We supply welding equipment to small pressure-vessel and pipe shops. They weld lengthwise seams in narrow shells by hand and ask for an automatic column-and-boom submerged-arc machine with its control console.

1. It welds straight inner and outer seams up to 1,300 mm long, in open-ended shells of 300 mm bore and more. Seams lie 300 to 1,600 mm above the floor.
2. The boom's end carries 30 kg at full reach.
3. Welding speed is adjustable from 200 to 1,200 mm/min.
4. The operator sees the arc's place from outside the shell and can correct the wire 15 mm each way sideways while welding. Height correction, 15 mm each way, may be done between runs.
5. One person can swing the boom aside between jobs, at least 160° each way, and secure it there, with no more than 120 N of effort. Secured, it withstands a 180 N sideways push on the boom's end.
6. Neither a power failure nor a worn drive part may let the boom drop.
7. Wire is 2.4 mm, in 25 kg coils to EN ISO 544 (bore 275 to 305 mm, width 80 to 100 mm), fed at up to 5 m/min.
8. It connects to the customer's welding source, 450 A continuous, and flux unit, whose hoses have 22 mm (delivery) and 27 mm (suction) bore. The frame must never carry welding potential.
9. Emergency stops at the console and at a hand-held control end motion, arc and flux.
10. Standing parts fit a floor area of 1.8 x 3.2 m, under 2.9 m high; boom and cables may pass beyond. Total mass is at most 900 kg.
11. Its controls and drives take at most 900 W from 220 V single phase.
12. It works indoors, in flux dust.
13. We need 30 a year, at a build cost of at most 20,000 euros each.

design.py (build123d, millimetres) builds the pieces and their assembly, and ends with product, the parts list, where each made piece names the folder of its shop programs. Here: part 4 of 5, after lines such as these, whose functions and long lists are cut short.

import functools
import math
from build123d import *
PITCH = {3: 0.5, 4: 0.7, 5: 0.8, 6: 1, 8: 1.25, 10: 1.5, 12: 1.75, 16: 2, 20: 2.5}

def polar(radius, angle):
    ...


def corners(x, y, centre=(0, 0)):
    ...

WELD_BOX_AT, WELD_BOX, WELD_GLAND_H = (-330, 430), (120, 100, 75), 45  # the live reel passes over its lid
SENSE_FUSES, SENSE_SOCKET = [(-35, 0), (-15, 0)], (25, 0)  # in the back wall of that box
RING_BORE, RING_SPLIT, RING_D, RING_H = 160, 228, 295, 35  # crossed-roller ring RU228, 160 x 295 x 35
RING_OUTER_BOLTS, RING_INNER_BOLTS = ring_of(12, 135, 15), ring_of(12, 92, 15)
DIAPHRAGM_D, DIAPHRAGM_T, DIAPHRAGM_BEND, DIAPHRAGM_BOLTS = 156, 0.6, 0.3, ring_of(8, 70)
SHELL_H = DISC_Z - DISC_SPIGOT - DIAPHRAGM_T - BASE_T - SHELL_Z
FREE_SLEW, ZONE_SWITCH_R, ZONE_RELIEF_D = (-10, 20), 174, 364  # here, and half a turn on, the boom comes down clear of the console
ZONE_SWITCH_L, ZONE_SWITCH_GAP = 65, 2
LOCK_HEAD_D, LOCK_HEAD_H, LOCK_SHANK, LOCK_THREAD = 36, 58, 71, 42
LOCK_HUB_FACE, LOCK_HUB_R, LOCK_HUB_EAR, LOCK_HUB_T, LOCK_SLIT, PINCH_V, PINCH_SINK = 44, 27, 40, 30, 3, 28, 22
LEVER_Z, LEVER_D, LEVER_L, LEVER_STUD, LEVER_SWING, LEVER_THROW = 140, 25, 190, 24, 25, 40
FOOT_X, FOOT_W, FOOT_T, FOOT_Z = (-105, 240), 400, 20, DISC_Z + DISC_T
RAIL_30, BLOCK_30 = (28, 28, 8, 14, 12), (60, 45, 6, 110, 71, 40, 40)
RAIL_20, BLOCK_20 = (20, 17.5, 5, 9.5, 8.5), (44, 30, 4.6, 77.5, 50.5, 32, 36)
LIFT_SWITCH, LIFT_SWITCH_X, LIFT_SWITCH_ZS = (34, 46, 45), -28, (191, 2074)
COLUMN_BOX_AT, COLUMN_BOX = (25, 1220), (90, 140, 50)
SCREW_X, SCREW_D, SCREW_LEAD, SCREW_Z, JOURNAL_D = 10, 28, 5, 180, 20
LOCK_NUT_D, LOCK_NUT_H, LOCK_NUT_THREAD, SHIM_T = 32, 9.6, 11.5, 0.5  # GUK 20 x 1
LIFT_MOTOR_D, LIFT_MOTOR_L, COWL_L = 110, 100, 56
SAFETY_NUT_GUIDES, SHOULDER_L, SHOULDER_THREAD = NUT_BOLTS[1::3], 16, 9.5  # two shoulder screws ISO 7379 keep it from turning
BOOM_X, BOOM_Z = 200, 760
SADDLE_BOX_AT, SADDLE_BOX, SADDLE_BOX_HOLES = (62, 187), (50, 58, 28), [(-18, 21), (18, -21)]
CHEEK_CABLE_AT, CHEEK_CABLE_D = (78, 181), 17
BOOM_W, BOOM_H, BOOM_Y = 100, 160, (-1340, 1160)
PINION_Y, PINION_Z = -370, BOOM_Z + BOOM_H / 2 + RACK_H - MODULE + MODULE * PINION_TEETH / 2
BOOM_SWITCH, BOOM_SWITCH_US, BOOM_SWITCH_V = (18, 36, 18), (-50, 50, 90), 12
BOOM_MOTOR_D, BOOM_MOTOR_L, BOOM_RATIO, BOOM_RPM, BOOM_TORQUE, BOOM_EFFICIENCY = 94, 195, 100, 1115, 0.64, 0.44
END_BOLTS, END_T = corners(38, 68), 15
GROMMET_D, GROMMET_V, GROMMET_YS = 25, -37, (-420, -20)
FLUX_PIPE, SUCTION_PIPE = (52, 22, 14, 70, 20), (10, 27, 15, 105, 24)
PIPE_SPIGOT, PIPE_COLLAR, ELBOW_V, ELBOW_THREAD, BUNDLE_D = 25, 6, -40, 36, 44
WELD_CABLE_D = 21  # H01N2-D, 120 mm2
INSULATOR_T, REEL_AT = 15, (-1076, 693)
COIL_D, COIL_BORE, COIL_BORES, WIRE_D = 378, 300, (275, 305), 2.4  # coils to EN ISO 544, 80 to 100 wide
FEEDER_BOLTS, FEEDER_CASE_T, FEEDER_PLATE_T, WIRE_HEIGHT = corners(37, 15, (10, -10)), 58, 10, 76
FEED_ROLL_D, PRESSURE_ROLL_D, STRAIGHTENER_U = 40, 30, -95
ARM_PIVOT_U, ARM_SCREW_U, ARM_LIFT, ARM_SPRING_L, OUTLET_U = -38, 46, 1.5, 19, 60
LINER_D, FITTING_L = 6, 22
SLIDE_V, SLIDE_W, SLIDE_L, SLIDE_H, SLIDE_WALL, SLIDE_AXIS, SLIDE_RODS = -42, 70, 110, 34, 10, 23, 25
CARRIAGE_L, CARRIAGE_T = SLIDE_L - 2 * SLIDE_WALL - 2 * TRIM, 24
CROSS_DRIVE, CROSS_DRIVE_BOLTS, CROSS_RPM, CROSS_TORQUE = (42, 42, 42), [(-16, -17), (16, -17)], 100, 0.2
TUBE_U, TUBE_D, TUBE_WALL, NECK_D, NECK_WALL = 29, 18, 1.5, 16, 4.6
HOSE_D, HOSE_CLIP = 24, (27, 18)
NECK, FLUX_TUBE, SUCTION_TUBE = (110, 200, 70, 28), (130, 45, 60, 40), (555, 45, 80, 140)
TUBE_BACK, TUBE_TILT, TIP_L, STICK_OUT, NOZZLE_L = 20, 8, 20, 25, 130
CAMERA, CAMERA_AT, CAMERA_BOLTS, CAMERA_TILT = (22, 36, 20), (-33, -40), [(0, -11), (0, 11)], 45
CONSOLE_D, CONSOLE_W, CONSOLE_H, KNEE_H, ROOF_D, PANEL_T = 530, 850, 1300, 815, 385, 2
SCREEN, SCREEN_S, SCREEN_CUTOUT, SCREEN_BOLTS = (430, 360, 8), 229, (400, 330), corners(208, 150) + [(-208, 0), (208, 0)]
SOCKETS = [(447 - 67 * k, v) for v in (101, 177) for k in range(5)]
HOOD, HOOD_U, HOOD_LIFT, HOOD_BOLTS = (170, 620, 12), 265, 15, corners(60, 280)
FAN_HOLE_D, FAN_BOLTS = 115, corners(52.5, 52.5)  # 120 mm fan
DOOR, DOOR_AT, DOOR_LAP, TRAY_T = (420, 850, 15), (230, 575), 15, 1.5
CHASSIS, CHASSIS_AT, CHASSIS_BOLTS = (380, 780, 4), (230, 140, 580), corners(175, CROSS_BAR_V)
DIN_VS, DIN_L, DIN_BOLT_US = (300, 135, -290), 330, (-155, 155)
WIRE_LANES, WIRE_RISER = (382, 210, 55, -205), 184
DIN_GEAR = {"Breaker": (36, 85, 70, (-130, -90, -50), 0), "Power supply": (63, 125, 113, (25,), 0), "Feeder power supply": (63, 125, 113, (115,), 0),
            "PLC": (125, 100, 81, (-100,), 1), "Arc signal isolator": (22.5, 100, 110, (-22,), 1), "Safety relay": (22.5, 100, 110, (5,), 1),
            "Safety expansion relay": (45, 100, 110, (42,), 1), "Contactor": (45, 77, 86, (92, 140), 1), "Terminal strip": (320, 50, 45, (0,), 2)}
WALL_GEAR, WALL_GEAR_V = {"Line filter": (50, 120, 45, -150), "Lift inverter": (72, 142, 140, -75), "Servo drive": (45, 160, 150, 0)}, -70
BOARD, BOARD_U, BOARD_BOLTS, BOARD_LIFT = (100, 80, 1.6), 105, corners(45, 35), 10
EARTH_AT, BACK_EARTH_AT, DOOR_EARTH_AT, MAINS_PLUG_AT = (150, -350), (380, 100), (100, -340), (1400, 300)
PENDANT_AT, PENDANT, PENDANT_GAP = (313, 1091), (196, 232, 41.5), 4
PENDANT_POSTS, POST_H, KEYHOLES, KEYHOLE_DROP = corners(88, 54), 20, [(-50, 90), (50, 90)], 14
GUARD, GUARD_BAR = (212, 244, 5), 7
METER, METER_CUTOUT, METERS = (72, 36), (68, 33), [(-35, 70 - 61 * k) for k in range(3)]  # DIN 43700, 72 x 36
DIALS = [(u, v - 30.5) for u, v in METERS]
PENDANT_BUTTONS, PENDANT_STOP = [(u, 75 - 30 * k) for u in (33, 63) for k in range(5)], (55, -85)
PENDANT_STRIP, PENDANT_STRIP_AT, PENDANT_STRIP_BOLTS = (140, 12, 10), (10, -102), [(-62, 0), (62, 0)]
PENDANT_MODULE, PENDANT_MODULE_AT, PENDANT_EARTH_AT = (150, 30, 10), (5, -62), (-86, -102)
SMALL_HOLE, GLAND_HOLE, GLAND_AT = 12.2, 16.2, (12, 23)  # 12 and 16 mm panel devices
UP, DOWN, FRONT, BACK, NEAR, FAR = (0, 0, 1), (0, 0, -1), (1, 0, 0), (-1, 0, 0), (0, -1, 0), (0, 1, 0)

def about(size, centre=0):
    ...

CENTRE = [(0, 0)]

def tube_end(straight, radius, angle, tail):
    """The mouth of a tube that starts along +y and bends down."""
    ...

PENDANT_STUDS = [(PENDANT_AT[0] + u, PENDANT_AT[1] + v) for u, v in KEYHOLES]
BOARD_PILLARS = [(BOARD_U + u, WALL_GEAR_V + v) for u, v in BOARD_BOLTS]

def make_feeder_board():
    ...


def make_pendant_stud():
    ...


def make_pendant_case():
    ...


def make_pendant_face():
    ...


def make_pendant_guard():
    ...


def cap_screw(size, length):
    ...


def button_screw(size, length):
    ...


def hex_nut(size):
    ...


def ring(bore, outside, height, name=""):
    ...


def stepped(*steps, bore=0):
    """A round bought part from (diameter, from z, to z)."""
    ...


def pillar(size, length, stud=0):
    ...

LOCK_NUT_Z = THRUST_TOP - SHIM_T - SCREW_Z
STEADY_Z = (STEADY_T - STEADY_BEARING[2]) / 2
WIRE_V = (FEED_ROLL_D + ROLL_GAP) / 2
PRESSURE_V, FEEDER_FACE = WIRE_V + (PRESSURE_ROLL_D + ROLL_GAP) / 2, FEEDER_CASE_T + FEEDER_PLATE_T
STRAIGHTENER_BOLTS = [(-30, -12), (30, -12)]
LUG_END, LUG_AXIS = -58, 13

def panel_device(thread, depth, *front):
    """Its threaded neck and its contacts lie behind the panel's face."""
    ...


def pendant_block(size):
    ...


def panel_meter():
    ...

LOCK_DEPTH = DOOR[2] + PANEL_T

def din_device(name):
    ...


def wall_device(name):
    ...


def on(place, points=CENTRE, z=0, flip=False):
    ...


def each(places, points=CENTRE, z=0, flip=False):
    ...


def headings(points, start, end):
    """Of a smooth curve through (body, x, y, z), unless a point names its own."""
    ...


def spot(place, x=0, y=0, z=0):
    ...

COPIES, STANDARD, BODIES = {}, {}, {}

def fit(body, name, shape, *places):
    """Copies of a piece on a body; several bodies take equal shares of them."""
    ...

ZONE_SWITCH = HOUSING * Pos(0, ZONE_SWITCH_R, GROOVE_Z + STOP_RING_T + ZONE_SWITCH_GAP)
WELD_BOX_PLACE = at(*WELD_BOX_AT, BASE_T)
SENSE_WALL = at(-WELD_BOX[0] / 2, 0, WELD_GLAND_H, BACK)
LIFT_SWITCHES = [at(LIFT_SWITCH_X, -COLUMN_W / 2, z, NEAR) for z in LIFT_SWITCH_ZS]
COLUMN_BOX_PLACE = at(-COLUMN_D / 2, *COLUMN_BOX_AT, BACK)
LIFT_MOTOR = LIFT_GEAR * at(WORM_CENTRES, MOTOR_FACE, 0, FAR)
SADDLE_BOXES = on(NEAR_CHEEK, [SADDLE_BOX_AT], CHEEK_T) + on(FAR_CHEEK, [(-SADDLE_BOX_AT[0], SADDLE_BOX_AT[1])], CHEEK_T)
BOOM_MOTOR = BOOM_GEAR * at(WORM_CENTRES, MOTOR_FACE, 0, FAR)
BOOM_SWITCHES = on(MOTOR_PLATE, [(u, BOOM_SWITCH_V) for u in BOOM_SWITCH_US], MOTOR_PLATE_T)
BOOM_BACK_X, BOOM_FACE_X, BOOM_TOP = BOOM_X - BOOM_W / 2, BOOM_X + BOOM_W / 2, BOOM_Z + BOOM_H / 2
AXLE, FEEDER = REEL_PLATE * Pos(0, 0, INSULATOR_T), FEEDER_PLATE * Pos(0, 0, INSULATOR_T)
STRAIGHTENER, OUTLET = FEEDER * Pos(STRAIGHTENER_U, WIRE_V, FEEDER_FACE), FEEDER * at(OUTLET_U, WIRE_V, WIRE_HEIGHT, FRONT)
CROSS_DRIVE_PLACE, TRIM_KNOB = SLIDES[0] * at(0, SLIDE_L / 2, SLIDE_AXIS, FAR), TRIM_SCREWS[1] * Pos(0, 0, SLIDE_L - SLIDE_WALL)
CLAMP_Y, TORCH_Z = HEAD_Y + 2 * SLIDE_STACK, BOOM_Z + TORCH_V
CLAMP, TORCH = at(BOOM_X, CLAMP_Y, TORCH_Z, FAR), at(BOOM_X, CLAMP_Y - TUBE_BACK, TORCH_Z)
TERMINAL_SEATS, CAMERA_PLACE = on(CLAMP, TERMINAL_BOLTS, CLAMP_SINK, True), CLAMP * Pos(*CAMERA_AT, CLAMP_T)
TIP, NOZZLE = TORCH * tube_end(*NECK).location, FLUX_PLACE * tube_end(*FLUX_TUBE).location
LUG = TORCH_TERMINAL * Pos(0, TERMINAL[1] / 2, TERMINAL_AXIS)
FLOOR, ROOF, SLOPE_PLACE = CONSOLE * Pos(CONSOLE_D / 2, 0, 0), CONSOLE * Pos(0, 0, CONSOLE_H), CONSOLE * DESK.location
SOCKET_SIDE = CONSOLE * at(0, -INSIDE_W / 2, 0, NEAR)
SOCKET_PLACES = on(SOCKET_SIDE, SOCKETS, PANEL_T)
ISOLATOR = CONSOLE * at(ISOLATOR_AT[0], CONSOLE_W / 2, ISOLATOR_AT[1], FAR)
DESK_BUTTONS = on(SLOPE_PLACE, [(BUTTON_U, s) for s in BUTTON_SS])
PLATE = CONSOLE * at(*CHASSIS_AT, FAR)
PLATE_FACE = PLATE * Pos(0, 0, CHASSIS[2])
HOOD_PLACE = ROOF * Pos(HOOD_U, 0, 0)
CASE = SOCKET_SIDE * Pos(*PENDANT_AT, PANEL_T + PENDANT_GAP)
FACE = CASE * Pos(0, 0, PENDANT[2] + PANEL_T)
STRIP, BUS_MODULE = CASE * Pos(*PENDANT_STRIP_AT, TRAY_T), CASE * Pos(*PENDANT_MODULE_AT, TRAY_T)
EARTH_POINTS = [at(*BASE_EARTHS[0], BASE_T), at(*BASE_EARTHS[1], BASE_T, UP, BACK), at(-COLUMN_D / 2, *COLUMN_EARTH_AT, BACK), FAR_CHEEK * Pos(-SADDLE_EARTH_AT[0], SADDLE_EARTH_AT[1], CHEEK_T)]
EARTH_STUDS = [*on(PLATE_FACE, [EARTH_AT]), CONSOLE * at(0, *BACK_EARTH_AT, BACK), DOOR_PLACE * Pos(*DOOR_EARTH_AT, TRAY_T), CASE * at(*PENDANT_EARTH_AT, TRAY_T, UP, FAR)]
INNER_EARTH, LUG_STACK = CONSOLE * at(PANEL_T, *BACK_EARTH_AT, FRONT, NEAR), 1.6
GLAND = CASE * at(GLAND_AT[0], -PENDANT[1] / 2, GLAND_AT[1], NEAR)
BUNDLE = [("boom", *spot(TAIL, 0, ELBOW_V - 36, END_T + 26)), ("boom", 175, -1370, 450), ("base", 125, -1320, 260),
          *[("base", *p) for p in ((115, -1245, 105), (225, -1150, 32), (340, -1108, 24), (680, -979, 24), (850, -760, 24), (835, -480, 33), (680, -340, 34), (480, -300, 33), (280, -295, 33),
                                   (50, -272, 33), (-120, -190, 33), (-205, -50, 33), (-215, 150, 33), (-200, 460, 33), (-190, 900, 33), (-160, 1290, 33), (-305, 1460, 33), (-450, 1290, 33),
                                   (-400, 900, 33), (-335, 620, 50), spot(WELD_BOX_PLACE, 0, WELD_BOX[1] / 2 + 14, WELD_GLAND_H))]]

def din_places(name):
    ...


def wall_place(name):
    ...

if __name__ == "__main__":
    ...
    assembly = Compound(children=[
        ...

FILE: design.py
        *fit("base", "Terminal strip", din_device("Terminal strip"), din_places("Terminal strip")),  # Terminal strip
        *fit("base", "Line filter", wall_device("Line filter"), wall_place("Line filter")),  # Line filter
        *fit("base", "Lift inverter", wall_device("Lift inverter"), wall_place("Lift inverter")),  # Lift inverter
        *fit("base", "Servo drive", wall_device("Servo drive"), wall_place("Servo drive")),  # Servo drive
        *fit("base", "Board pillar", pillar(3, BOARD_LIFT, 5), on(PLATE_FACE, BOARD_PILLARS)),  # Board pillar
        *fit("base", "Feeder board", make_feeder_board(), on(PLATE_FACE, [(BOARD_U, WALL_GEAR_V)], BOARD_LIFT)),  # Feeder board
        *fit("base", "Board screw", cap_screw(3, 6), on(PLATE_FACE, BOARD_PILLARS, BOARD_LIFT + BOARD[2])),  # Board screw

        *fit("base", "Pendant stud", make_pendant_stud(), on(SOCKET_SIDE, PENDANT_STUDS, PANEL_T)),  # Pendant stud
        *fit("base", "Stud nut", hex_nut(6), on(SOCKET_SIDE, PENDANT_STUDS, 0, True)),  # Stud nut
        *fit("base", "Pendant case", make_pendant_case(), CASE),  # Pendant case
        *fit("base", "Pendant pillar", pillar(4, PENDANT[2] - TRAY_T), on(CASE, PENDANT_POSTS, TRAY_T)),  # Pendant pillar
        *fit("base", "Pendant back screw", button_screw(4, 8), on(CASE, PENDANT_POSTS, 0, True), each([STRIP, BUS_MODULE], PENDANT_STRIP_BOLTS, -TRAY_T, True)),  # Pendant back screw
        *fit("base", "Pendant terminal strip", pendant_block(PENDANT_STRIP), STRIP),  # Pendant terminal strip
        *fit("base", "Pendant bus module", pendant_block(PENDANT_MODULE), BUS_MODULE),  # Pendant bus module
        *fit("base", "Pendant gland", stepped((16, -9, 0), (22, 0, 24), (16, 24, 70), bore=10.4), GLAND),  # Pendant gland
        *fit("base", "Pendant face", make_pendant_face(), on(FACE, z=-PANEL_T)),  # Pendant face
        *fit("base", "Panel meter", panel_meter(), on(FACE, METERS)),  # Panel meter
        *fit("base", "Setting dial", panel_device(12, 20, (16, 0, 2), (13, 2, 16)), on(FACE, DIALS)),  # Setting dial
        *fit("base", "Jog button", panel_device(12, 22, (17, 0, 3), (11, 3, 6)), on(FACE, PENDANT_BUTTONS)),  # Jog button
        *fit("base", "Pendant stop button", panel_device(16, 28, (20, 0, 8), (28, 8, 18)), on(FACE, [PENDANT_STOP])),  # Pendant stop button
        *fit("base", "Small panel nut", ring(12, 16, 3), on(FACE, DIALS + PENDANT_BUTTONS, -PANEL_T, True)),  # Small panel nut
        *fit("base", "Stop button nut", ring(16, 22, 4), on(FACE, [PENDANT_STOP], -PANEL_T, True)),  # Stop button nut
        *fit("base", "Gland nut", ring(16, 22, 4), on(GLAND, z=-TRAY_T, flip=True)),  # Gland nut
        *fit("base", "Guard post", ring(4.3, 10, POST_H), on(FACE, PENDANT_POSTS)),  # Guard post
        *fit("base", "Pendant guard", make_pendant_guard(), on(FACE, z=POST_H)),  # Pendant guard
        *fit("base", "Guard screw", cap_screw(4, 35), on(FACE, PENDANT_POSTS, POST_H + GUARD[2])),  # Guard screw
    ])

    def made(material, finish, **more):
        return {"material": material, "finish": finish, **more}

    def bought(name, finish, grams, *threads, **more):
        return {"bought": name, "finish": finish, "grams": grams, **({"threads": list(threads)} if threads else {}), **more}

    def male(d, start, end, pitch=None):
        return {"male": True, "d": d, "pitch": pitch or PITCH[d], "from": [0, 0, start], "to": [0, 0, end]}

    def female(d, start, end, pitch=None, points=CENTRE):
        return [{"male": False, "d": d, "pitch": pitch or PITCH[d], "from": [x, y, start], "to": [x, y, end]} for x, y in points]

    def block_threads(rail, size):
        return female(rail[2], size[1], size[1] - rail[2] - 2, points=corners(size[5] / 2, size[6] / 2))

    S235, C45, DC01, ALU, STAINLESS, PHENOLIC = "mild steel S235", "steel C45", "steel DC01", "aluminium 6061-T6", "stainless steel 304", "phenolic laminate"
    WHITE, IVORY, DARK, BLACK, BRIGHT = "#ebe7e2 paint", "#d6d2c8 paint", "#343132 paint", "blackened steel", "aluminium"
    SILVER, GREY_PLASTIC, RED_BROWN = "#c4c4c2 paint", "#c8c8c4 plastic", "#6e2420 plastic"
    SLEWING_RING = "crossed-roller slewing ring bearing RU228, 160x295x35, with lip seals"
    LEAD_SCREW = "trapezoidal lead screw Tr 28x5, self-locking, with flanged bronze nut, ends machined"
    BEARING_7204, BEARING_6004 = "angular-contact ball bearing 7204, 20x47x14, sealed", "deep-groove ball bearing 6004-2RS, 20x42x12"
    LIFT_UNIT = "worm gearbox size 40, 7.5:1, with induction motor 220 V 0.18 kW 1380 rpm, spring brake 4 N m and encoder"
    BOOM_UNIT = "worm gearbox size 40, 100:1, with servo motor 220 V 200 W 0.64 N m and encoder"
    FEEDER_UNIT = "wire feeder with worm gearbox 60:1 and motor 24 V 100 W with encoder, geared rolls for 2.4 mm wire and a sprung pressure arm"
    CROSS_UNIT = "hollow-shaft servo motor 24 V 5 W, 0.2 N m at 100 rpm, with gearbox, encoder and RS-485 controller"
    SCREEN_UNIT, HINGE_UNIT, LOCK_UNIT = "19 inch panel touch screen 24 V 30 W with Ethernet and video input", "weld-on lift-off hinge 12x60", "cam lock M22"
    NECK_22, NECK_12 = male(22, 0, -12, 1), male(12, 0, -12, 1)

    pieces = {
        "Base plate": made(S235, DARK), "Slew housing": made(S235, "#a9a7a4 paint"), "Cover disc": made(S235, "#a9a7a4 paint"),
        "Clamp shell": made(C45, BLACK, threads=female(20, SHELL_H + DIAPHRAGM_BEND, 0)), "Stop ring": made(S235, BLACK), "Lock diaphragm": made("spring steel", BLACK, flexible=True),
        "Lock bolt": made(C45, BLACK, threads=[male(20, -LOCK_SHANK, LOCK_THREAD - LOCK_SHANK)]),
        "Lock hub": made(C45, BLACK, threads=[{"male": False, "d": 20, "pitch": PITCH[20], "from": [LOCK_HUB_FACE, 0, 0], "to": [LOCK_HEAD_D / 2, 0, 0]}]),
        "Lock lever": made(C45, "zinc steel", threads=[male(20, -5, -LEVER_STUD), male(10, LEVER_L + 3, LEVER_L + 16)]),
        "Foot plate": made(S235, WHITE, threads=female(12, FOOT_T, 0, 1, [(0, ZONE_SWITCH_R)])),
        **{name: made(S235, WHITE) for name in ("Column shell", "Column front", "Column rib", "Gusset", "Rail pad", "Top plate", "Lift stop")},
        **{name: made(S235, BLACK) for name in ("Steady block", "Thrust housing", "Gearbox plate", "Nut housing", "Motor plate", "Stop block", "Rack carrier", "Limit flag")},
        **{name: made(ALU, BRIGHT) for name in ("Nut bridge", "Saddle plate", "Near cheek", "Far cheek", "Nose plate", "Head spacer", "Reel hub", "Slide base", "Trim knob")},
        "Tail plate": made(ALU, BRIGHT, threads=[*female(FLUX_PIPE[4], END_T, 0, 1.5, [(0, FLUX_PIPE[0])]), *female(SUCTION_PIPE[4], END_T, 0, 1.5, [(0, SUCTION_PIPE[0])]),
                                                 *female(ELBOW_THREAD, END_T, 0, 1.5, [(0, ELBOW_V)])]),
        "Pinion shaft": made("alloy steel 42CrMo4", "steel"), "Boom": made("aluminium 6063-T6", BRIGHT),
        "Flux pipe": made(STAINLESS, "stainless steel", threads=[male(FLUX_PIPE[4], -3, -END_T, 1.5)]),
        "Suction pipe": made(STAINLESS, "stainless steel", threads=[male(SUCTION_PIPE[4], -3, -END_T, 1.5)]),
        **{name: made(PHENOLIC, RED_BROWN) for name in ("Reel insulator", "Feeder insulator", "Torch clamp", "Torch clamp cap")},
        "Reel axle": made(C45, "zinc steel"), "Reel flange": made(STAINLESS, "chrome"), "Reel rod": made("stainless steel 303", "stainless steel"),
        **{name: made(STAINLESS, "stainless steel") for name in ("Steady shim", "Bridge shim", "Brake washer", "Brake spring")},
        "Slide carriage": made("brass C360", "brass", threads=[{"male": False, "d": 8, "pitch": PITCH[8], "from": [0, CARRIAGE_L / 2, 0], "to": [0, -CARRIAGE_L / 2, 0]}]),
        "Trim screw": made("stainless steel 303", "stainless steel", threads=[male(8, 0, SLIDE_L - 2 * SLIDE_WALL)]),
        "Torch neck": made("copper", "copper"), "Torch terminal": made("brass C360", "brass"),
        "Flux tube": made(STAINLESS, "stainless steel"), "Suction tube": made(STAINLESS, "stainless steel"),
        "Plinth bar": made(S235, "black paint"), "Plinth tie": made(S235, "black paint"), "Cross bar": made(S235, IVORY), "Eye pad": made(S235, IVORY),
        "Eye gusset": made(S235, IVORY, folder="gusset"),
        **{name: made(DC01, IVORY) for name in ("Console floor", "Console front", "Socket side", "Isolator side", "Console back", "Cable hook", "Door", "Pendant case", "Pendant face")},
        "Fan hood": made(DC01, DARK), "Pendant guard": made(S235, "black paint"), "Pendant stud": made("stainless steel 303", "stainless steel"),
        "Mounting plate": made("galvanised steel DX51D", "zinc steel"), "Feeder board": made("FR4", "green"),

        "Slewing ring outer": bought(SLEWING_RING, "steel", 6300),
        "Slewing ring inner": bought(SLEWING_RING, "steel", 5100, *female(10, RING_H, 0, points=RING_INNER_BOLTS)),
        "Thrust washer": bought("hardened thrust washer AS 2035, 20x35x1", "steel", 5), "Needle thrust bearing": bought("needle thrust bearing AXK 2035, 20x35x2", "steel", 5),
        "Slew zone switch": bought("inductive switch M12x1, flush, sensing distance 4 mm, 24 V", "chrome", 40, male(12, 0, ZONE_SWITCH_L - 8, 1)),
        "Switch nut": bought("lock nut M12x1", "zinc steel", 4, *female(12, 0, 4, 1)),
        "Ball knob": bought("ball knob DIN 319, 40 mm, M10", "black plastic", 45, *female(10, 0, 20)),
        "Welding cable box": bought("welding cable box with 120 mm2 socket for 500 A, Hall current sensor and terminals", DARK, 1700,
                                    *[{"male": False, "d": 12, "pitch": 1, "from": spot(SENSE_WALL, *p), "to": spot(SENSE_WALL, *p, -3)} for p in (*SENSE_FUSES, SENSE_SOCKET)]),
        "Arc sense fuse": bought("panel fuse holder with a 5x20 fuse, 250 V 0.5 A", "black plastic", 8, NECK_12),
        "Work sense socket": bought("insulated 4 mm panel socket M12x1, 1000 V 24 A", "black plastic", 6, NECK_12),
        **{name: bought("rubber buffer 25x30, M6", "black rubber", 26, male(6, 0, -10)) for name in ("Lift buffer", "Boom buffer")},
        "Lift rail": bought("profile rail size 30 for roller blocks, 2240 long", "#8a8280 paint", 9900),
        "Lift block": bought("roller block for profile rail size 30, sealed", "steel", 900, *block_threads(RAIL_30, BLOCK_30)),
        "Boom rail": bought("profile rail size 20, 2040 long", "steel", 4500),
        "Boom block": bought("ball block for profile rail size 20, sealed", "steel", 300, *block_threads(RAIL_20, BLOCK_20)),
        "Lift limit switch": bought("inductive limit switch 34x46, factor 1, sensing distance 15 mm, 24 V", "black plastic", 130),
        "Boom limit switch": bought("inductive limit switch 18x18, sensing distance 5 mm, 24 V", "black plastic", 40),
        "Column junction box": bought("junction box 90x140x50 with glands, and a compartment each for power and signal terminals", GREY_PLASTIC, 380),
        "Saddle junction box": bought("distribution box 50x58x28, with a compartment each for power and signals", "black plastic", 110),
        "Saddle cable grip": bought("cable coupling box 50x58x28 with strain relief", "black plastic", 110),
        "Cable clip": bought("cable saddle clip 40x18", "black plastic", 8),
        "Lead screw": bought(LEAD_SCREW, "steel", 9300, male(JOURNAL_D, LOCK_NUT_Z - 1, LOCK_NUT_Z + LOCK_NUT_THREAD, 1), *female(6, STEADY_Z + 0.5, STEADY_Z + 16)),
        "Lead nut": bought(LEAD_SCREW, "bronze", 430), "Safety nut": bought("bronze safety nut Tr 28x5, which runs unloaded until the main nut wears", "bronze", 330),
        "Shoulder screw": bought("shoulder screw ISO 7379 6x16, M5", BLACK, 7, male(5, -SHOULDER_L, -SHOULDER_L - SHOULDER_THREAD)),
        "Thrust bearing outer": bought(BEARING_7204, "steel", 65), "Thrust bearing inner": bought(BEARING_7204, "steel", 45),
        "Steady bearing outer": bought(BEARING_6004, "steel", 38), "Steady bearing inner": bought(BEARING_6004, "steel", 31),
        "Bearing shim": bought("shim ring DIN 988 37x47, 0.5 nominal, picked at assembly", "steel", 2.5),
        "Bearing lock nut": bought("self-locking shaft nut GUK M20x1, 32x9.6", "steel", 26, *female(JOURNAL_D, 0, LOCK_NUT_H, 1)),
        **{name: bought("parallel key DIN 6885 A 6x6x50", "steel", 14) for name in ("Lift key", "Pinion key")},
        "Lift gearbox case": bought(LIFT_UNIT, "#8c8a86 paint", 1500), "Lift worm wheel": bought(LIFT_UNIT, "bronze", 650),
        "Lift motor stator": bought(LIFT_UNIT, "#a8a49c paint", 3100), "Lift motor rotor": bought(LIFT_UNIT, "steel", 1400),
        "Lift brake": bought(LIFT_UNIT, BLACK, 900), "Lift encoder": bought(LIFT_UNIT, "black plastic", 120), "Lift motor cowl": bought(LIFT_UNIT, "#8c8a86 paint", 250),
        "Boom gearbox case": bought(BOOM_UNIT, SILVER, 1500), "Boom worm wheel": bought(BOOM_UNIT, "bronze", 650),
        "Boom motor stator": bought(BOOM_UNIT, SILVER, 2100), "Boom motor rotor": bought(BOOM_UNIT, "steel", 1200),
        "Boom encoder": bought(BOOM_UNIT, "black plastic", 120), "Boom motor cap": bought(BOOM_UNIT, SILVER, 100),
        "End washer": bought("shaft end washer 6.6x26x3", "zinc steel", 12),
        "Rack": bought("rack module 2, 20x20, 250 teeth, C45 induction-hardened", "steel", 4300),
        "Grommet": bought("open grommet for a 25 mm hole", "black rubber", 4, material="rubber"),
        "Bundle connector": bought("angled metal connector M36x1.5 with an insulated 120 mm2 welding contact for 500 A and control contacts", "black paint", 480, male(ELBOW_THREAD, 0, -14, 1.5)),
        "Slot nut": bought("T-slot nut M6 for an 8 mm slot", "zinc steel", 15, *female(6, 0, -6)),
        **{name: bought("wide washer ISO 7093 6.4x18x1.6", "zinc steel", 2.8) for name in ("Insulator washer", "Axle washer")},
        "Torch clamp washer": bought("wide washer ISO 7093 5.3x15x1.2", "zinc steel", 1.5),
        "Earth toothed washer": bought("toothed lock washer DIN 6798 5.3", "zinc steel", 0.3),
        "Earth lug": bought("ring terminal 6 mm2, M5", "copper", 3),
        "Pendant terminal strip": bought("terminal strip, 12 ways", GREY_PLASTIC, 35, *female(4, 0, 8, points=PENDANT_STRIP_BOLTS)),
        "Pendant bus module": bought("RS-485 panel module 24 V for 16 inputs and three meters", "#55585c plastic", 55, *female(4, 0, 8, points=PENDANT_STRIP_BOLTS)),
        "Friction washer": bought("friction washer 25x50x2", "#5a4a3c plastic", 6),
        "Reel bush": bought("sintered bronze bush 25x28x20", "bronze", 18),
        "Wire coil": bought("coil of coppered welding wire 2.4 mm, 25 kg", "copper", 25000),
        "Brake knob": bought("star knob 50 mm, M16", "chrome", 95, *female(16, 0, 26)),
        "Feeder motor": bought(FEEDER_UNIT, "black paint", 2100),
        "Feeder head": bought(FEEDER_UNIT, "#5c5a5a paint", 400, *female(5, FEEDER_FACE, FEEDER_CASE_T, points=[(STRAIGHTENER_U + u, WIRE_V + v) for u, v in STRAIGHTENER_BOLTS]),
                              {"male": False, "d": 8, "pitch": PITCH[8], "from": [OUTLET_U, WIRE_V, WIRE_HEIGHT], "to": [OUTLET_U - 10, WIRE_V, WIRE_HEIGHT]}),
        "Pressure arm": bought(FEEDER_UNIT, "#5c5a5a paint", 70),
        "Pressure spring": bought(FEEDER_UNIT, "steel", 5),
        "Liner fitting": bought("collet fitting M8 for a 6 mm sheathed steel spiral liner", "brass", 12, male(8, 0, -9)),
        "Cross drive case": bought(CROSS_UNIT, "black paint", 260), "Cross drive hub": bought(CROSS_UNIT, "steel", 20),
        "Seam camera": bought("weld camera with lamp and laser pointer, 24 V 3 W", "black paint", 70, *female(4, 0, 10, points=CAMERA_BOLTS)),
        "Flux nozzle": bought("flux nozzle with vented air separator, normally closed shut-off valve 24 V 4 W and a clamp for 18 mm tube", "stainless steel", 310),
        "Feed roll": bought(FEEDER_UNIT, "steel", 260), "Pressure roll": bought(FEEDER_UNIT, "steel", 55),
        "Wire straightener": bought("three-roll wire straightener", "black paint", 220),
        "Slide rod": bought("hardened and ground shaft 12x110", "steel", 98),
        "Trim bush": bought("sintered bronze bush 6x12x10", "bronze", 6),
        "Contact tip": bought("contact tip M8 for 2.4 mm wire, CuCrZr", "copper", 19, male(8, 0, -10)),
        "Cable lug": bought("cable lug 120 mm2, M10", "copper", 85), "Lug spring washer": bought("conical spring washer DIN 6796 10.5x23x2.5", "zinc steel", 6),
        "Terminal spring washer": bought("conical spring washer DIN 6796 6.4x14x1.5", "zinc steel", 1.4),
        "Hose clip": bought("ear clip on the end of a hose 18x24", "stainless steel", 9),
        "Lifting eye": bought("eye bolt DIN 580 M12", "zinc steel", 180, male(12, 0, -20.5)),
        "Hinge pin half": bought(HINGE_UNIT, IVORY, 32, material=S235), "Hinge eye half": bought(HINGE_UNIT, IVORY, 22, material=S235),
        "Door lock housing": bought(LOCK_UNIT, "chrome", 35, NECK_22), "Door lock insert": bought(LOCK_UNIT, "chrome", 18, *female(5, -LOCK_DEPTH - 2.8, 8.2 - LOCK_DEPTH)),
        "Door lock cam": bought("lock cam 45 with an 8 mm square", "zinc steel", 17),
        **{name: bought("ring nut M22x1", "zinc steel", 10, *female(22, 0, 5, 1)) for name in ("Door lock nut", "Panel nut")},
        "Cabinet fan": bought("fan 120x38, 24 V 5 W", "black plastic", 260, *female(4, 0, 38, points=FAN_BOLTS)),
        "Hood pillar": bought("hexagon pillar M4x15", "zinc steel", 5, *female(4, 0, HOOD_LIFT)),
        "Pendant pillar": bought("hexagon pillar M4x40", "zinc steel", 10, *female(4, 0, PENDANT[2] - TRAY_T)),
        "Board pillar": bought("hexagon pillar M3x10 with stud", "brass", 2, male(3, 0, -5), *female(3, BOARD_LIFT, 2)),
        "Screen case": bought(SCREEN_UNIT, "#4a4d4c plastic", 4800, *female(4, 0, 7, points=SCREEN_BOLTS)), "Screen glass": bought(SCREEN_UNIT, "#6b7170 plastic", 420),
        "Power lamp": bought("pilot lamp 22 mm, 24 V", "#c8203c plastic", 25, NECK_22),
        "Reset button": bought("push button 22 mm, 24 V", "#b9c9b0 plastic", 30, NECK_22),
        "Emergency stop button": bought("emergency stop button 22 mm, two channels", "#d8452c plastic", 45, NECK_22),
        "Main isolator": bought("rotary isolator switch, two poles, 250 V 16 A", "#c8203c plastic", 90, NECK_22),
        "Mains inlet": bought("circular panel inlet M22, three pins, 250 V 16 A", "chrome", 35, NECK_22, male(24, 3, 13, 1)),
        "Mains coupler": bought("circular cable coupler M24, three sleeves, 250 V 16 A", "chrome", 55, *female(24, 0, 10, 1)),
        "Socket": bought("keyed circular panel socket M22, nine poles with leading earth, 250 V 8 A", "chrome", 35, NECK_22, male(24, 3, 13, 1)),
        "Signal socket": bought("screened circular panel socket M22, 19 poles, each keyed to its own plug, 125 V 10 A", "chrome", 35, NECK_22, male(24, 3, 13, 1)),
        "Accessory socket": bought("keyed push-pull panel socket M22, nine poles, 24 V", "chrome", 35, NECK_22),
        "Plug": bought("keyed circular cable plug M24, nine poles, 250 V 8 A", "chrome", 55, *female(24, 0, 10, 1)),
        "Signal plug": bought("keyed and screened circular cable plug M24, 19 poles, 125 V 10 A", "chrome", 55, *female(24, 0, 10, 1)),
        "Mains plug": bought("mains plug 250 V 16 A with earth", "black plastic", 40),
        "DIN rail": bought("DIN rail 35x7.5, 330 long", "zinc steel", 110),
        "Breaker": bought("circuit breaker, two poles, 250 V 10 A, with DIN rail clip", GREY_PLASTIC, 220),
        **{name: bought("power supply 220 V to 24 V 10 A 240 W, with DIN rail clip", BRIGHT, 1000) for name in ("Power supply", "Feeder power supply")},
        "Safety relay": bought("two-channel safety relay 24 V, with DIN rail clip", "#e0c020 plastic", 190),
        "Safety expansion relay": bought("expansion relay 24 V with eight safety contacts, with DIN rail clip", "#e0c020 plastic", 330),
        "Contactor": bought("contactor 9 A, coil 24 V, with DIN rail clip", "#55585c plastic", 480),
        "PLC": bought("PLC 24 V with Ethernet, RS-485, encoder and analogue channels, with DIN rail clip", "#55585c plastic", 520),
        "Arc signal isolator": bought("isolating amplifier 24 V for arc voltage and current, with DIN rail clip", "#3a62a8 plastic", 150),
        "Terminal strip": bought("two-tier terminal strip, 112 ways, parted into power and signals, with DIN rail clip", GREY_PLASTIC, 850),
        "Line filter": bought("line filter 250 V 10 A", "zinc steel", 350),
        "Lift inverter": bought("vector inverter 220 V 0.4 kW with torque limit, direction enables and brake output", "#3c3e42 plastic", 1100),
        "Servo drive": bought("servo drive 220 V 200 W", "#3c3e42 plastic", 900),
        "Pendant gland": bought("cable gland M16 with bend guard", "chrome", 45, male(16, 0, -9, 1.5)), "Gland nut": bought("ring nut M16x1.5", "zinc steel", 5, *female(16, 0, 4, 1.5)),
        "Panel meter": bought("LED panel meter 72x36, 24 V, snap-in", "#1c1210 plastic", 45),
        "Setting dial": bought("rotary encoder 12 mm with knob", "black plastic", 12, NECK_12), "Jog button": bought("push button 12 mm, 24 V", "chrome", 9, NECK_12),
        "Pendant stop button": bought("emergency stop button 16 mm, two channels", "#c8303c plastic", 20, male(16, 0, -12, 1)),
        "Small panel nut": bought("ring nut M12x1", "zinc steel", 2, *female(12, 0, 3, 1)), "Stop button nut": bought("ring nut M16x1", "zinc steel", 5, *female(16, 0, 4, 1)),
        "Guard post": bought("spacer 4.3x10x20", "black plastic", 2),
    }
    for name, piece in pieces.items():
        if "bought" not in piece:
            piece.setdefault("folder", name.lower().replace(" ", "_"))
    pieces |= {name: {"bought": label, **({"finish": BLACK} if label.startswith("ISO4762") else {})} for name, label in STANDARD.items()}

    def named(name):
        return [f"{name}-{k + 1}" for k in range(len(COPIES[name]))]

    def axis(place):
        return tuple(round(v, 4) for v in Plane(place).z_dir)

    def put(names, way, travel):
        return {"put": [copy for name in names.split(", ") for copy in (named(name) if name in COPIES else [name])], "from": way, "travel": travel}

    def along_own(name, travel):
        """Each copy comes in along its own axis."""
        ways = {}
        for copy, place in zip(named(name), COPIES[name]):
            ways.setdefault(tuple(v + 0.0 for v in axis(place)), []).append(copy)
        return [{"put": copies, "from": way, "travel": travel} for way, copies in ways.items()]

    def through_door(names, drop):
        """From the door, up to the back of the slope."""
        return {"put": names, "path": [[round(-60 * v, 2) for v in axis(SLOPE_PLACE)], [-200, 0, -drop], [0, CONSOLE_W, 0]]}

    def earth_lug_on(k, way):
        return [put(f"Earth toothed washer-{k}", way, 15), put(f"Earth lug-{k}", way, 15)]

    def earth_stud(k, way):
        return [put(f"Earth stud-{k}", tuple(-v for v in way), 20), *earth_lug_on(len(EARTH_POINTS) + k, way), put(f"Earth nut-{k}", way, 15)]

    def group(name, *steps):
        return {"group": name, "steps": list(steps)}

    def joined(how, *pairs):
        return [[a, b, how] for first, second in pairs for a in (named(first) if first in COPIES else [first]) for b in (named(second) if second in COPIES else [second])]

    def hinge(name, carrier, place, **more):
        return {"name": name, "type": "hinge", "on": carrier, "moves": name, "at": spot(place), "axis": axis(place), **more}

    def slide(name, carrier, moves, where, way, limits):
        return {"name": name, "type": "slide", "on": carrier, "moves": moves, "at": where, "axis": way, "range": limits}

    def hanging(d, finish, start, end, *points):
        """A cable in a smooth curve through (body, x, y, z); start and end: its headings there."""
        return {"d": d, "finish": finish, "through": [[p[0], p[1:4], tuple(round(v, 3) for v in way)] for p, way in zip(points, headings(points, start, end))]}

    def laid(d, finish, *points):
        """A console wire in straight runs between corners, bent to a little over three diameters."""
        line, through = [Vector(p) for p in points], []
        for a, b, c in zip(line, line[1:], line[2:]):
            through += [(b - (b - a).normalized() * 3.3 * d, b - a), (b + (c - b).normalized() * 3.3 * d, c - b)]
        through = [(line[0], line[1] - line[0]), *through, (line[-1], line[-1] - line[-2])]
        return {"d": d, "finish": finish, "through": [["base", tuple(round(v, 1) for v in p), tuple(round(v, 3) for v in way.normalized())] for p, way in through]}

    def terminal(name, side, offset=0, copy=0):
        """A point on the top (side 1) or bottom (-1) of a device, and the lane of wires that passes there."""
        if name in DIN_GEAR:
            _, height, _, places, row = DIN_GEAR[name]
            u, v = places[copy], DIN_VS[row]
        else:
            height, u, v = (WALL_GEAR[name][1], WALL_GEAR[name][3], WALL_GEAR_V) if name in WALL_GEAR else (BOARD[1], BOARD_U, WALL_GEAR_V)
        return u + offset, v + side * height / 2, min((lane for lane in WIRE_LANES if side * (lane - v) > 0), key=lambda lane: abs(lane - v))

    def lanes(first, second, height):
        (u0, v0, lane0), (u1, v1, lane1) = first, second
        riser = math.copysign(WIRE_RISER, u0 + u1)
        turns = [(u0, v0), (u0, lane0), *([(riser, lane0), (riser, lane1)] if lane0 != lane1 else []), (u1, lane1), (u1, v1)]
        return [spot(PLATE_FACE, u, v, height) for u, v in turns]

    def loom(d, finish, first, second, height):
        return laid(d, finish, *lanes(first, second, height))

    def screen_lead(target, height):
        start, bend = [spot(SLOPE_PLACE, CHASSIS_AT[1] + CHASSIS[2] + height, SCREEN_S + 80, -depth) for depth in (45, 85)]
        return laid(5, BLUE, start, bend, *lanes((spot(PLATE)[0] - bend[0], 0, WIRE_LANES[0]), target, height)[1:])

    def socket_tail(k):
        """From the back of a socket, under the mounting plate, to the terminal strip."""
        x, y, z = spot(SOCKET_PLACES[k], z=-22)
        end = spot(PLATE_FACE, 0.7 * (spot(PLATE)[0] - x) + 12 * (k < 5), DIN_VS[2] - 25, 20)
        return laid(5, BLACK_CABLE, (x, y, z), (x, y + 100, z), (end[0], end[1] - 150, z), (*end[:2], z), end)

    def pendant_lead(where, depth, lane, pole):
        """From the back of a control, along the back of the case, to the bus module."""
        u, v, (low, high) = where[0] + 0.8 * pole, where[1], about(PENDANT_MODULE[1], PENDANT_MODULE_AT[1])
        start, beside = ["base", spot(FACE, u, v, -depth), FAR], [["base", spot(CASE, u + lane, w, 5), DOWN] for w in (v - 16, high)]
        ends = beside if v - high > 20 else [["base", spot(CASE, u, min(max(v, low + 2), high - 2), TRAY_T + PENDANT_MODULE[2]), FAR]]
        return {"d": 1.4, "finish": BLUE if pole < 0 else BROWN, "through": [start, *ends]}

    def panel_lead(k, lane_z, target, height):
        """From a device in the slope, down in front of the gear, into a lane."""
        start, bend, end = spot(DESK_BUTTONS[k], z=-45), spot(DESK_BUTTONS[k], z=-75 - 10 * k), spot(PLATE_FACE, *target[:2], height)
        return laid(4, BLUE, start, bend, (*bend[:2], lane_z), (end[0], bend[1], lane_z), (*end[:2], lane_z), end)

    def barrel(earth):
        return spot(earth, 0, -20, 4.1)

    def in_neck(angle, beyond=0):
        straight, radius, _, _ = NECK
        place = TORCH * tube_end(straight, radius, angle, beyond).location
        return ["torch", spot(place), axis(place)]

    def trunk(k, out, y_clip, y_gland):
        """Armoured. It lies loose on the plate, in a loop that gives 2 m for the slew"""
        x, y, z = spot(SOCKET_PLACES[k], z=47)
        lane, side = out - 262, 338 + out
        lying = [(x, y, z), (x - 25, lane, z - 45), (x - 150, lane, 18), (470, lane, 17), (side, lane + 120, 17), (side, 400, 17), (side - 30, 900, 17), (side - 100, 1230 + out, 17),
                 (90, 1350 + out, 17), (-60 - out, 1230 + out, 17), (-100 - out, 800, 17), (-110 - out, 520, 85)]
        rising = [(-140 - out, 220, 215), (-112 - out / 2, y_clip + 30, 285), (-90, y_clip, 360), (-89, y_clip, 400), (-89, y_clip, 800), (-105, y_gland, 1090), (-105, y_gland, 1140)]
        return hanging(12, BLACK_CABLE, NEAR, UP, *[("base", *p) for p in lying], *[("column", *p) for p in rising])

    def bundle_tie(k):
        place, turn = Plane(BUNDLE[k][1:], z_dir=headings(BUNDLE, DOWN, NEAR)[k]).location, range(0, 361, 60)
        return {"d": 3, "finish": "black plastic", "through": [[BUNDLE[k][0], spot(place, *polar(BUNDLE_D / 2, angle)), axis(place * Rot(0, 0, angle) * Rot(-90, 0, 0))] for angle in turn]}

    def head_lead(k, heading, *points):
        """From the bundle's connector along the boom's back wall, and out under the hoses."""
        inside = [(BOOM_X - 10 + 6 * k, BOOM_Y[0] - 1, 729), (167, -1100, 745 + 6 * k, FAR), (167, 850, 765 + 6 * k, FAR), (BOOM_X - 10 + 10 * k, BOOM_Y[1] + END_T / 2, 785, FAR)]
        return hanging(5, BLACK_CABLE, FAR, heading, *[("boom", *p) for p in inside], *points)

    BLACK_CABLE, BLUE, BROWN, EARTH = "black rubber", "#27459a plastic", "#4a3226 plastic", "#8aa82a plastic"
    FEED_X, FEED_Y, FEED_Z = spot(OUTLET)
    TUBE_Y, HOLE_Z, HOSE_Z = CLAMP_Y - TUBE_BACK, BOOM_Z + GROMMET_V, BOOM_Z + 40
    PLUGS = [spot(place, z=47) for place in SOCKET_PLACES[:5]]
    BOX_SIDE = lambda v: ("column", *spot(COLUMN_BOX_PLACE, -COLUMN_BOX[0] / 2 - 14, v, COLUMN_BOX[2] / 2))

    # Steel spiral, sheathed between its two fittings and bare in the neck; no bend is tighter than the neck's
    liner = hanging(LINER_D, "#3a62a8 plastic", FAR, FAR, ("boom", FEED_X, FEED_Y + 2, FEED_Z), ("boom", FEED_X, FEED_Y + FITTING_L, FEED_Z, FAR), ("boom", 330, -215, 770, (-0.13, 0.92, -0.37)),
                    ("boom", BOOM_FACE_X - 3, GROMMET_YS[1], HOLE_Z, (-0.66, 0.75, -0.04)), ("boom", 192, 135, HOLE_Z + 3, (0, 1, 0.06)), ("boom", BOOM_X, 900, HOSE_Z - 6), ("boom", BOOM_X, BOOM_Y[1], HOSE_Z + 2),
                    ("torch", BOOM_X, TUBE_Y - FITTING_L, TORCH_Z, FAR), ("torch", BOOM_X, TUBE_Y - 2, TORCH_Z))
    neck_liner = {"d": LINER_D, "finish": "steel", "through": [["torch", spot(TORCH, y=9), FAR], *[in_neck(NECK[2] * k / 2) for k in range(3)], in_neck(NECK[2], NECK[3] - 12)]}

    # Supply rails:
    #   220 V, 5 A from the mains plug: inlet (socket 1), isolator, main breaker, line filter, two contactors in series, then the lift inverter (2.4 A), the servo drive (1.6 A) and the feeder's supply.
    #   24 V, 10 A from the power supply, behind its own breaker: PLC, screen, fan, pendant, switches, safety relays, camera, flux valve and cross drive (3 A in all).
    #   24 V, 10 A from the feeder's own supply: the feeder board, which limits the motor to 8.3 A, so that a stuck wire leaves the controls alone.
    #   Welding current, 450 A at 28 to 38 V and full duty from a separate source: cable box, bundle, torch terminal, all 120 mm2 (500 A); its return goes straight to the work.
    # Socket 2, 9 poles: lift motor (3), brake (2), boom motor (3) and earth, by the power trunk to the column box; from there the motor cable, and the power loop to the saddle.
    # Socket 3, 18 of 19 poles: both encoders (10), two lift, three boom and the slew switch (6) and their supply (2), by the screened signal trunk, the encoder cable and the signal loop.
    # Socket 4, 18 of 19 poles, by the cable box and the bundle: feeder motor from the board (2), its encoder to the PLC (2), 24 V (2), RS-485 to the cross drive (2), camera to the screen (2),
    #   flux valve from the PLC (2), earth and screen (2), Hall sensor (2) and arc voltage (2) to the isolating amplifier. Each arc lead has its 0.5 A fuse where it is tapped, in the cable box:
    #   one at the welding cable, the other at the work sense socket, which takes the sense lead from the source's work clamp.
    # Socket 5, 9 of 19 poles: the pendant's bus module (RS-485 and 24 V), which serves its buttons, dials and meters; its stop button (4); earth.
    # Sockets 6 to 10: 24 V signals for the welding source, the turning rolls and the flux unit. Each of these three runs only while two contacts of the expansion relay are closed.
    # Both stop buttons: two channels to the safety relay. It drops the contactors, so that the lift brake closes, and the expansion relay, so that arc, rolls and flux stop;
    #   the last two contacts of the expansion relay, in series, cut the 24 V of socket 4 and of the PLC's output for the flux valve, so that the cross drive stops and the valve shuts.
    #   The safety relay also tells the PLC. Screen: Ethernet to the PLC.
    # Lift: each limit switch takes away the inverter's enable for its direction, and the PLC stops short of it by the encoder, as it does at a stall.
    #   Downward the inverter gives 40 % of the torque, after half a second of full torque to break away. Outside the free sectors of the slew switch, the PLC keeps the boom above the console.
    # Protective earth: inlet, stud on the mounting plate, terminal strip; from there the door, the pendant, and the console's back with the base plate.
    #   Flexible leads bridge the slewing ring to the column and the rails to the saddle.
    cables = [
        hanging(BUNDLE_D, "#17151c plastic", DOWN, NEAR, *BUNDLE),
        hanging(WELD_CABLE_D, BLACK_CABLE, FAR, FAR, ("boom", BOOM_X, BOOM_Y[0] - 1, 715), ("boom", BOOM_X, -1100, 716), ("boom", 199, -650, 765), ("boom", 199, -250, 817), ("boom", BOOM_X, 900, 819),
                ("boom", BOOM_X, BOOM_Y[1] + END_T, 819), ("torch", *spot(LUG, 0, LUG_END, LUG_AXIS))),
        hanging(8, BLACK_CABLE, DOWN, NEAR, ("boom", *spot(FEEDER, 24, -147, FEEDER_CASE_T / 2)), ("boom", 300, -480, 630), ("boom", 320, -425, 665), ("boom", 290, GROMMET_YS[0], 718), ("boom", BOOM_FACE_X - 3, GROMMET_YS[0], HOLE_Z),
                ("boom", 220, -460, 728), ("boom", 222, -600, 728), ("boom", BOOM_X + 10, BOOM_Y[0] - 1, 728)),
        hanging(WIRE_D, "copper", (0, 1, -0.1), FAR, ("boom", 330, REEL_AT[0] + 20, REEL_AT[1] + COIL_D / 2 + 1), ("boom", FEED_X, -740, FEED_Z + 1), ("boom", FEED_X, -690, FEED_Z), ("boom", FEED_X, FEED_Y + 2, FEED_Z)),
        liner, neck_liner,
        {"d": WIRE_D, "finish": "copper", "through": [in_neck(NECK[2], NECK[3] - 12), in_neck(NECK[2], NECK[3] + TIP_L + STICK_OUT)]},
        *[hanging(HOSE_D, finish, FAR, FAR, ("boom", BOOM_X, BOOM_Y[0] + PIPE_SPIGOT, BOOM_Z + pipe[0]), ("boom", BOOM_X + u, -1000, HOSE_Z), ("boom", BOOM_X + u, 900, HOSE_Z),
                  ("boom", BOOM_X + u, BOOM_Y[1] + END_T, HOSE_Z), ("torch", BOOM_X + math.copysign(TUBE_U, u), TUBE_Y, TORCH_Z))
          for finish, pipe, u in (("#b8a070 plastic", FLUX_PIPE, -25), ("#8a8c8e plastic", SUCTION_PIPE, 23))],
        head_lead(0, FRONT, ("boom", 170, 1230, 780), ("torch", 135, 1350, 790), ("torch", 115, 1500, 720), ("torch", *spot(NOZZLE, -42, 0, 91))),
        head_lead(1, BACK, ("boom", 225, 1230, 779), ("torch", 268, 1330, 780), ("torch", 270, 1368, 778), ("torch", *spot(CAMERA_PLACE, -CAMERA[0] / 2, 8, 10))),
        head_lead(2, FAR, ("boom", 232, 1210, 770), ("boom", 275, 1238, 728), ("boom", *spot(CROSS_DRIVE_PLACE, 0, -CROSS_DRIVE[1] / 2, 28))),
        hanging(10, BLACK_CABLE, BACK, DOWN, ("column", *spot(LIFT_MOTOR, 86, 0, 60)), ("column", -90, 90, 2505), ("column", -120, 15, 2455), ("column", -110, 15, 2350), ("column", -88, 37, 2240), ("column", -88, 37, 2200),
                ("column", -88, 37, 1650), ("column", -105, 49, 1350), ("column", -105, 49, 1300)),
        hanging(6, BLACK_CABLE, BACK, DOWN, ("column", *spot(LIFT_MOTOR, LIFT_MOTOR_D / 2, 0, LIFT_MOTOR_L + 38)), ("column", -85, 165, 2515), ("column", -128, 30, 2465), ("column", -112, 2, 2350), ("column", -86, 24, 2240),
                ("column", -86, 24, 2200), ("column", -86, 24, 1650), ("column", -105, 25, 1350), ("column", -105, 25, 1300)),
        hanging(5, BLACK_CABLE, BACK, DOWN, ("column", *spot(LIFT_SWITCHES[1], -LIFT_SWITCH[0] / 2, 0, 10)), ("column", -75, -108, 2068), ("column", -88, -70, 2030), ("column", -86, 12, 1720), ("column", -86, 12, 1650),
                ("column", -105, 1, 1350), ("column", -105, 1, 1300)),
        hanging(5, BLACK_CABLE, BACK, UP, ("column", *spot(LIFT_SWITCHES[0], -LIFT_SWITCH[0] / 2, 0, 10)), ("column", -75, -108, 192), ("column", -88, -70, 230), ("column", -86, 9, 350), ("column", -86, 9, 400),
                ("column", -86, 9, 800), ("column", -105, -3, 1090), ("column", -105, -3, 1140)),
        hanging(4, BLACK_CABLE, UP, UP, *[("column", *p) for p in (spot(ZONE_SWITCH, z=ZONE_SWITCH_L), (22, 190, 162), (-25, 195, 160), (-80, 140, 175), (-85, 70, 215), (-84, 15, 340), (-84, 15, 400),
                                                                    (-84, 15, 800), (-105, 13, 1090), (-105, 13, 1140))]),
        trunk(1, 0, 38, 55), trunk(2, 18, 25, 33),
        *[hanging(8, BLACK_CABLE, FAR, NEAR, BOX_SIDE(41 + side), ("column", -100, 220 + side, 1170), ("column", -70, 270 + side, 700), ("saddle", 0, 290 + side, 520),
                  ("saddle", 62, 290 + side, 700), ("saddle", 62, 265 + side, 900), ("saddle", *spot(SADDLE_BOXES[1], 0, side, SADDLE_BOX[2]))) for side in (9, -9)],
        *[hanging(8, BLACK_CABLE, NEAR, NEAR, *[("saddle", x, y, BOOM_Z + v) for x, y in ((78, 175), (78, 152), (90, 100), (91, 60), (91, -60), (90, -100), (78, -152), (78, -175))])
          for v in about(8.2, CHEEK_CABLE_AT[1])],
        hanging(8, BLACK_CABLE, NEAR, DOWN, ("saddle", 55, -203, 940), ("saddle", 62, -300, 938), ("saddle", 78, -420, 950), ("saddle", *spot(BOOM_MOTOR, 82, 0, 30))),
        hanging(6, BLACK_CABLE, NEAR, FRONT, ("saddle", 48, -203, 952), ("saddle", 35, -380, 935), ("saddle", 22, -545, 905), ("saddle", *spot(BOOM_MOTOR, 65, -25, BOOM_MOTOR_L - 65))),
        *[hanging(4, BLACK_CABLE, NEAR, DOWN, ("saddle", 70, -203, 955 + 5 * k), ("saddle", 85, -235, 955 + 5 * k), ("saddle", 125, PINION_Y + u + 15, 945), ("saddle", *spot(switch, 0, BOOM_SWITCH[1] / 2, 9)))
          for k, (u, switch) in enumerate(zip(BOOM_SWITCH_US, BOOM_SWITCHES))],
        hanging(10, BLACK_CABLE, NEAR, BACK, *[("base", *p) for p in (PLUGS[3], (745, -260, 118), (705, -345, 66), (630, -460, 10), (540, -555, 6), (439, -567, 6), (345, -525, 6), (276, -439, 8), (235, -295, 62),
                                                                      (275, -185, 17), (300, -60, 16), (300, 200, 16), (230, 400, 16), (-60, 460, 17), (-200, 460, 62),
                                                                      spot(WELD_BOX_PLACE, WELD_BOX[0] / 2 + 14, 30, WELD_GLAND_H))]),
        hanging(10, BLACK_CABLE, DOWN, FAR, ("base", *spot(GLAND, z=-9)), ("base", *spot(GLAND, z=62)), ("base", *spot(GLAND, z=76)), ("base", 825, -185, 860), ("base", 765, -190, 750), ("base", 690, -190, 600), ("base", 650, -240, 330), ("base", 675, -280, 190), ("base", 694, -230, 140),
                ("base", *PLUGS[4])),
        hanging(9, BLACK_CABLE, NEAR, FAR, ("base", *PLUGS[0]), ("base", PLUGS[0][0], -230, 95), ("base", 930, -290, 23), ("base", 950, -370, 15), ("base", 1060, -345, 15), ("base", 1095, -220, 6), ("base", 1290, 0, 5),
                ("base", 1395, 220, 12), ("base", *MAINS_PLUG_AT, 18)),
        laid(9, BLACK_CABLE, spot(SOCKET_PLACES[0], z=-22), (PLUGS[0][0], 595, PLUGS[0][2]), (535, 595, PLUGS[0][2]), (535, 595, 1131), (715, 595, 1131), spot(ISOLATOR, 0, -4, -55)),
        laid(5, BROWN, spot(ISOLATOR, 0, 5, -55), (715, 469, 1140), (715, 469, 1040), (875, 469, 1040), spot(PLATE_FACE, *terminal("Breaker", 1)[:2], 30)),
        *[socket_tail(k) for k in range(1, len(SOCKETS))],
        hanging(5, EARTH, FAR, UP, ("base", *spot(SOCKET_PLACES[0], -7, 0, -22)), ("base", 940, -20, 115), ("base", 880, 170, 70), ("base", 680, 420, 80), ("base", 597, 443, 170), ("base", *barrel(EARTH_STUDS[0]))),
        laid(5, EARTH, spot(PLATE_FACE, *EARTH_AT, 9), spot(PLATE_FACE, EARTH_AT[0], DIN_VS[2] - 25, 9)),
        hanging(5, EARTH, FAR, UP, ("base", *spot(PLATE_FACE, -60, DIN_VS[2], 45)), ("base", 800, 570, 295), ("base", 800, 630, 170), ("base", 860, 650, 90), ("base", 925, 655, 170),
                ("door", 905, 675, 240), ("door", 862, 703, 222), ("door", *barrel(EARTH_STUDS[2]))),
        hanging(5, EARTH, FAR, DOWN, ("base", *spot(PLATE_FACE, 140, DIN_VS[2], 45)), ("base", 595, 590, 310), ("base", 540, 668, 240), ("base", *barrel(INNER_EARTH))),
        hanging(5, EARTH, DOWN, FAR, ("base", *barrel(EARTH_STUDS[1])), ("base", 500, 680, 50), ("base", 482, 725, 16), ("base", *barrel(EARTH_POINTS[0]))),
        loom(5, BROWN, terminal("Breaker", -1), terminal("Line filter", 1, 12), 20),
        loom(5, BROWN, terminal("Line filter", -1, 14), terminal("Breaker", 1, 0, 1), 28),
        loom(5, BROWN, terminal("Line filter", -1), terminal("Breaker", 1, 0, 2), 36),
        loom(5, BROWN, terminal("Breaker", -1, 0, 1), terminal("Power supply", -1, -20), 28),
        loom(5, BROWN, terminal("Breaker", -1, 0, 2), terminal("Contactor", 1, -12), 36),
        loom(5, BROWN, terminal("Contactor", -1), terminal("Contactor", -1, -10, 1), 28),
        loom(5, BROWN, terminal("Contactor", 1, 0, 1), terminal("Lift inverter", 1, 20), 44),
        loom(5, BROWN, terminal("Contactor", 1, 8, 1), terminal("Servo drive", 1, 12), 36),
        loom(5, BROWN, terminal("Contactor", 1, -14, 1), terminal("Feeder power supply", -1, -25), 52),
        loom(5, BLUE, terminal("Feeder power supply", -1, 20), terminal("Feeder board", 1, 20), 17),
        loom(4, BLUE, terminal("Power supply", -1), terminal("PLC", 1, -40), 14),
        loom(4, BLUE, terminal("Power supply", -1, 20), terminal("Safety relay", 1, -7), 20),
        loom(4, BLUE, terminal("Safety relay", -1, 7), terminal("Contactor", -1, -14), 14),
        loom(4, BLUE, terminal("Safety relay", -1), terminal("Contactor", -1, 14, 1), 52),
        loom(4, BLUE, terminal("Safety relay", 1, 7), terminal("Safety expansion relay", 1, 10), 44),
        loom(4, BLUE, terminal("Safety relay", -1, -7), terminal("PLC", -1, 55), 32),
        loom(6, BLUE, terminal("Safety expansion relay", -1), terminal("Terminal strip", 1, 100), 8),
        loom(4, BLUE, terminal("PLC", -1, 35), terminal("Arc signal isolator", -1), 14),
        loom(4, BLUE, terminal("PLC", -1, -40), terminal("Lift inverter", 1, -15), 20),
        loom(4, BLUE, terminal("PLC", -1, 10), terminal("Servo drive", 1, -12), 26),
        loom(4, BLUE, terminal("PLC", -1, 20), terminal("Feeder board", 1, -20), 20),
        loom(6, BLUE, terminal("PLC", -1, -25), terminal("Terminal strip", 1, -130), 12),
        loom(4, BLUE, terminal("Arc signal isolator", 1), terminal("Terminal strip", 1, 145), 13),
        loom(4, BLUE, terminal("Safety relay", 1), terminal("Terminal strip", 1, 70), 24),
        loom(6, BLACK_CABLE, terminal("Lift inverter", -1, 20), terminal("Terminal strip", 1, -10), 28),
        loom(4, BLUE, terminal("Lift inverter", -1, -10), terminal("Terminal strip", 1, -115), 20),
        loom(6, BLACK_CABLE, terminal("Servo drive", -1, -5), terminal("Terminal strip", 1, 40), 16),
        loom(5, BLUE, terminal("Feeder board", -1, -15), terminal("Terminal strip", 1, 130), 17),
        panel_lead(0, 997, terminal("Power supply", 1, -20), 30), panel_lead(1, 825, terminal("Safety relay", 1, 6), 60), panel_lead(2, 835, terminal("Safety relay", 1, -6), 70),
        screen_lead(terminal("Power supply", 1, 10), 50), screen_lead(terminal("PLC", 1, 30), 43), screen_lead(terminal("Terminal strip", 1, -70), 24),
        *[laid(2, finish, spot(HOOD_PLACE, -55, 44 - k, -PANEL_T - 38), (725, 339 - k, 1170 - k), (725, 514 - k, 1170 - k), spot(PLATE_FACE, *terminal("Power supply", 1, -5)[:2], 75 - k)) for k, finish in ((0, BLUE), (4, BROWN))],
        *[pendant_lead(where, depth, 3.2 * k * side, pole) for row, depth, side in ((METERS, 25, 1), (DIALS, 20, -1), (PENDANT_BUTTONS[:5], 22, -1), (PENDANT_BUTTONS[5:], 22, 1))
          for k, where in enumerate(row[::-1], 1) for pole in (-1, 1)],
        *[hanging(1.4, BLUE if u < 0 else BROWN, FAR, DOWN, ("base", *spot(FACE, PENDANT_STOP[0] + u, PENDANT_STOP[1], -28)), ("base", *spot(STRIP, PENDANT_STOP[0] - PENDANT_STRIP_AT[0] + u, PENDANT_STRIP[1] / 2, 3.5)))
          for u in (-2.4, -0.8, 0.8, 2.4)],
        laid(4, BLUE, spot(BUS_MODULE, 0, -PENDANT_MODULE[1] / 2, 5), spot(STRIP, PENDANT_MODULE_AT[0] - PENDANT_STRIP_AT[0], PENDANT_STRIP[1] / 2, 5)),
        laid(3, EARTH, barrel(EARTH_STUDS[3]), spot(STRIP, -PENDANT_STRIP[0] / 2, 0, 4.1)),
        *[hanging(3, finish, UP, FAR, ("base", *spot(GLAND, 1.6 * pole, 0, -9)), ("base", *spot(STRIP, GLAND_AT[0] - PENDANT_STRIP_AT[0] + 1.6 * pole, 5, PENDANT_STRIP[2]))) for pole, finish in ((-1, BLUE), (1, BROWN))],
        hanging(5, EARTH, FAR, UP, BOX_SIDE(15), ("column", -110, 200, 1155), ("column", -82, 248, 700), ("saddle", -15, 265, 510), ("saddle", 40, 240, 640), ("saddle", *barrel(EARTH_POINTS[3]))),
        hanging(5, EARTH, FAR, UP, ("base", *barrel(EARTH_POINTS[1])), ("base", 170, 900, 14), ("base", 90, 1180, 14), ("base", -20, 950, 14), ("base", -50, 640, 14), ("base", -70, 420, 90),
                ("column", -115, 190, 185), ("column", -97, 85, 232), ("column", *barrel(EARTH_POINTS[2]))),
        *[bundle_tie(k) for k in (1, 3, 4, 5)],
    ]

    slides = []
    turned_by = ([put("Cross drive case, Cross drive hub", FRONT, 25), put("Cross drive screw", FRONT, 60)], [put("Trim knob", DOWN, 25), put("Knob screw", FAR, 20)])
    for k, (across, side) in enumerate(((FRONT, DOWN), (DOWN, BACK))):
        one = lambda name, n=1: ", ".join(named(name)[k * n:k * n + n])
        slides += [group(f"slide base {k + 1}", put(one("Slide base"), UP, 10), put(one("Trim bush"), tuple(-v for v in across), 15)), put(f"@slide base {k + 1}", FAR, 40),
                   put(one("Slide base screw with thread lock", 4), FAR, 50), put(one("Slide carriage"), FAR, 40), put(one("Slide rod", 2), across, 120),
                   put(one("Trim screw"), across, 140), put(one("Trim clip"), side, 15), *turned_by[k]]

    # The pin halves are welded on before the console is coated; the door is hung while it stands open, and then locked
    door = [group("door", put("Door", UP, 10), put("Hinge pin half, Hinge eye half", FRONT, 20), put("Door lock housing, Door lock insert", FAR, 30), put("Door lock nut", NEAR, 30),
                  put("Door lock cam", NEAR, 10), put("Cam screw", NEAR, 15), *earth_stud(3, NEAR)),
            {"put": ["@door"], "path": [[16, 0, 0], [0, 100, 0]]}]

    order = [
        put("Base plate", UP, 20), put("Clamp shell", UP, 60), put("Slew housing", UP, 80), put("Housing screw", UP, 70),
        put("Slewing ring outer, Slewing ring inner", UP, 60), put("Ring screw", UP, 60), put("Stop ring pin", UP, 40), put("Stop ring", UP, 30),
        group("disc", put("Cover disc", UP, 10), put("Slew stop pin", DOWN, 40), put("Lock diaphragm", DOWN, 20), put("Diaphragm screw", DOWN, 20)), put("@disc", UP, 60), put("Disc screw", UP, 50),
        put("Shell screw", UP, 50), put("Thrust washer-1", UP, 20), put("Needle thrust bearing", UP, 20), put("Thrust washer-2", UP, 20), put("Lock bolt", UP, 90), put("Lock hub", UP, 50), *along_own("Pinch screw", 50),
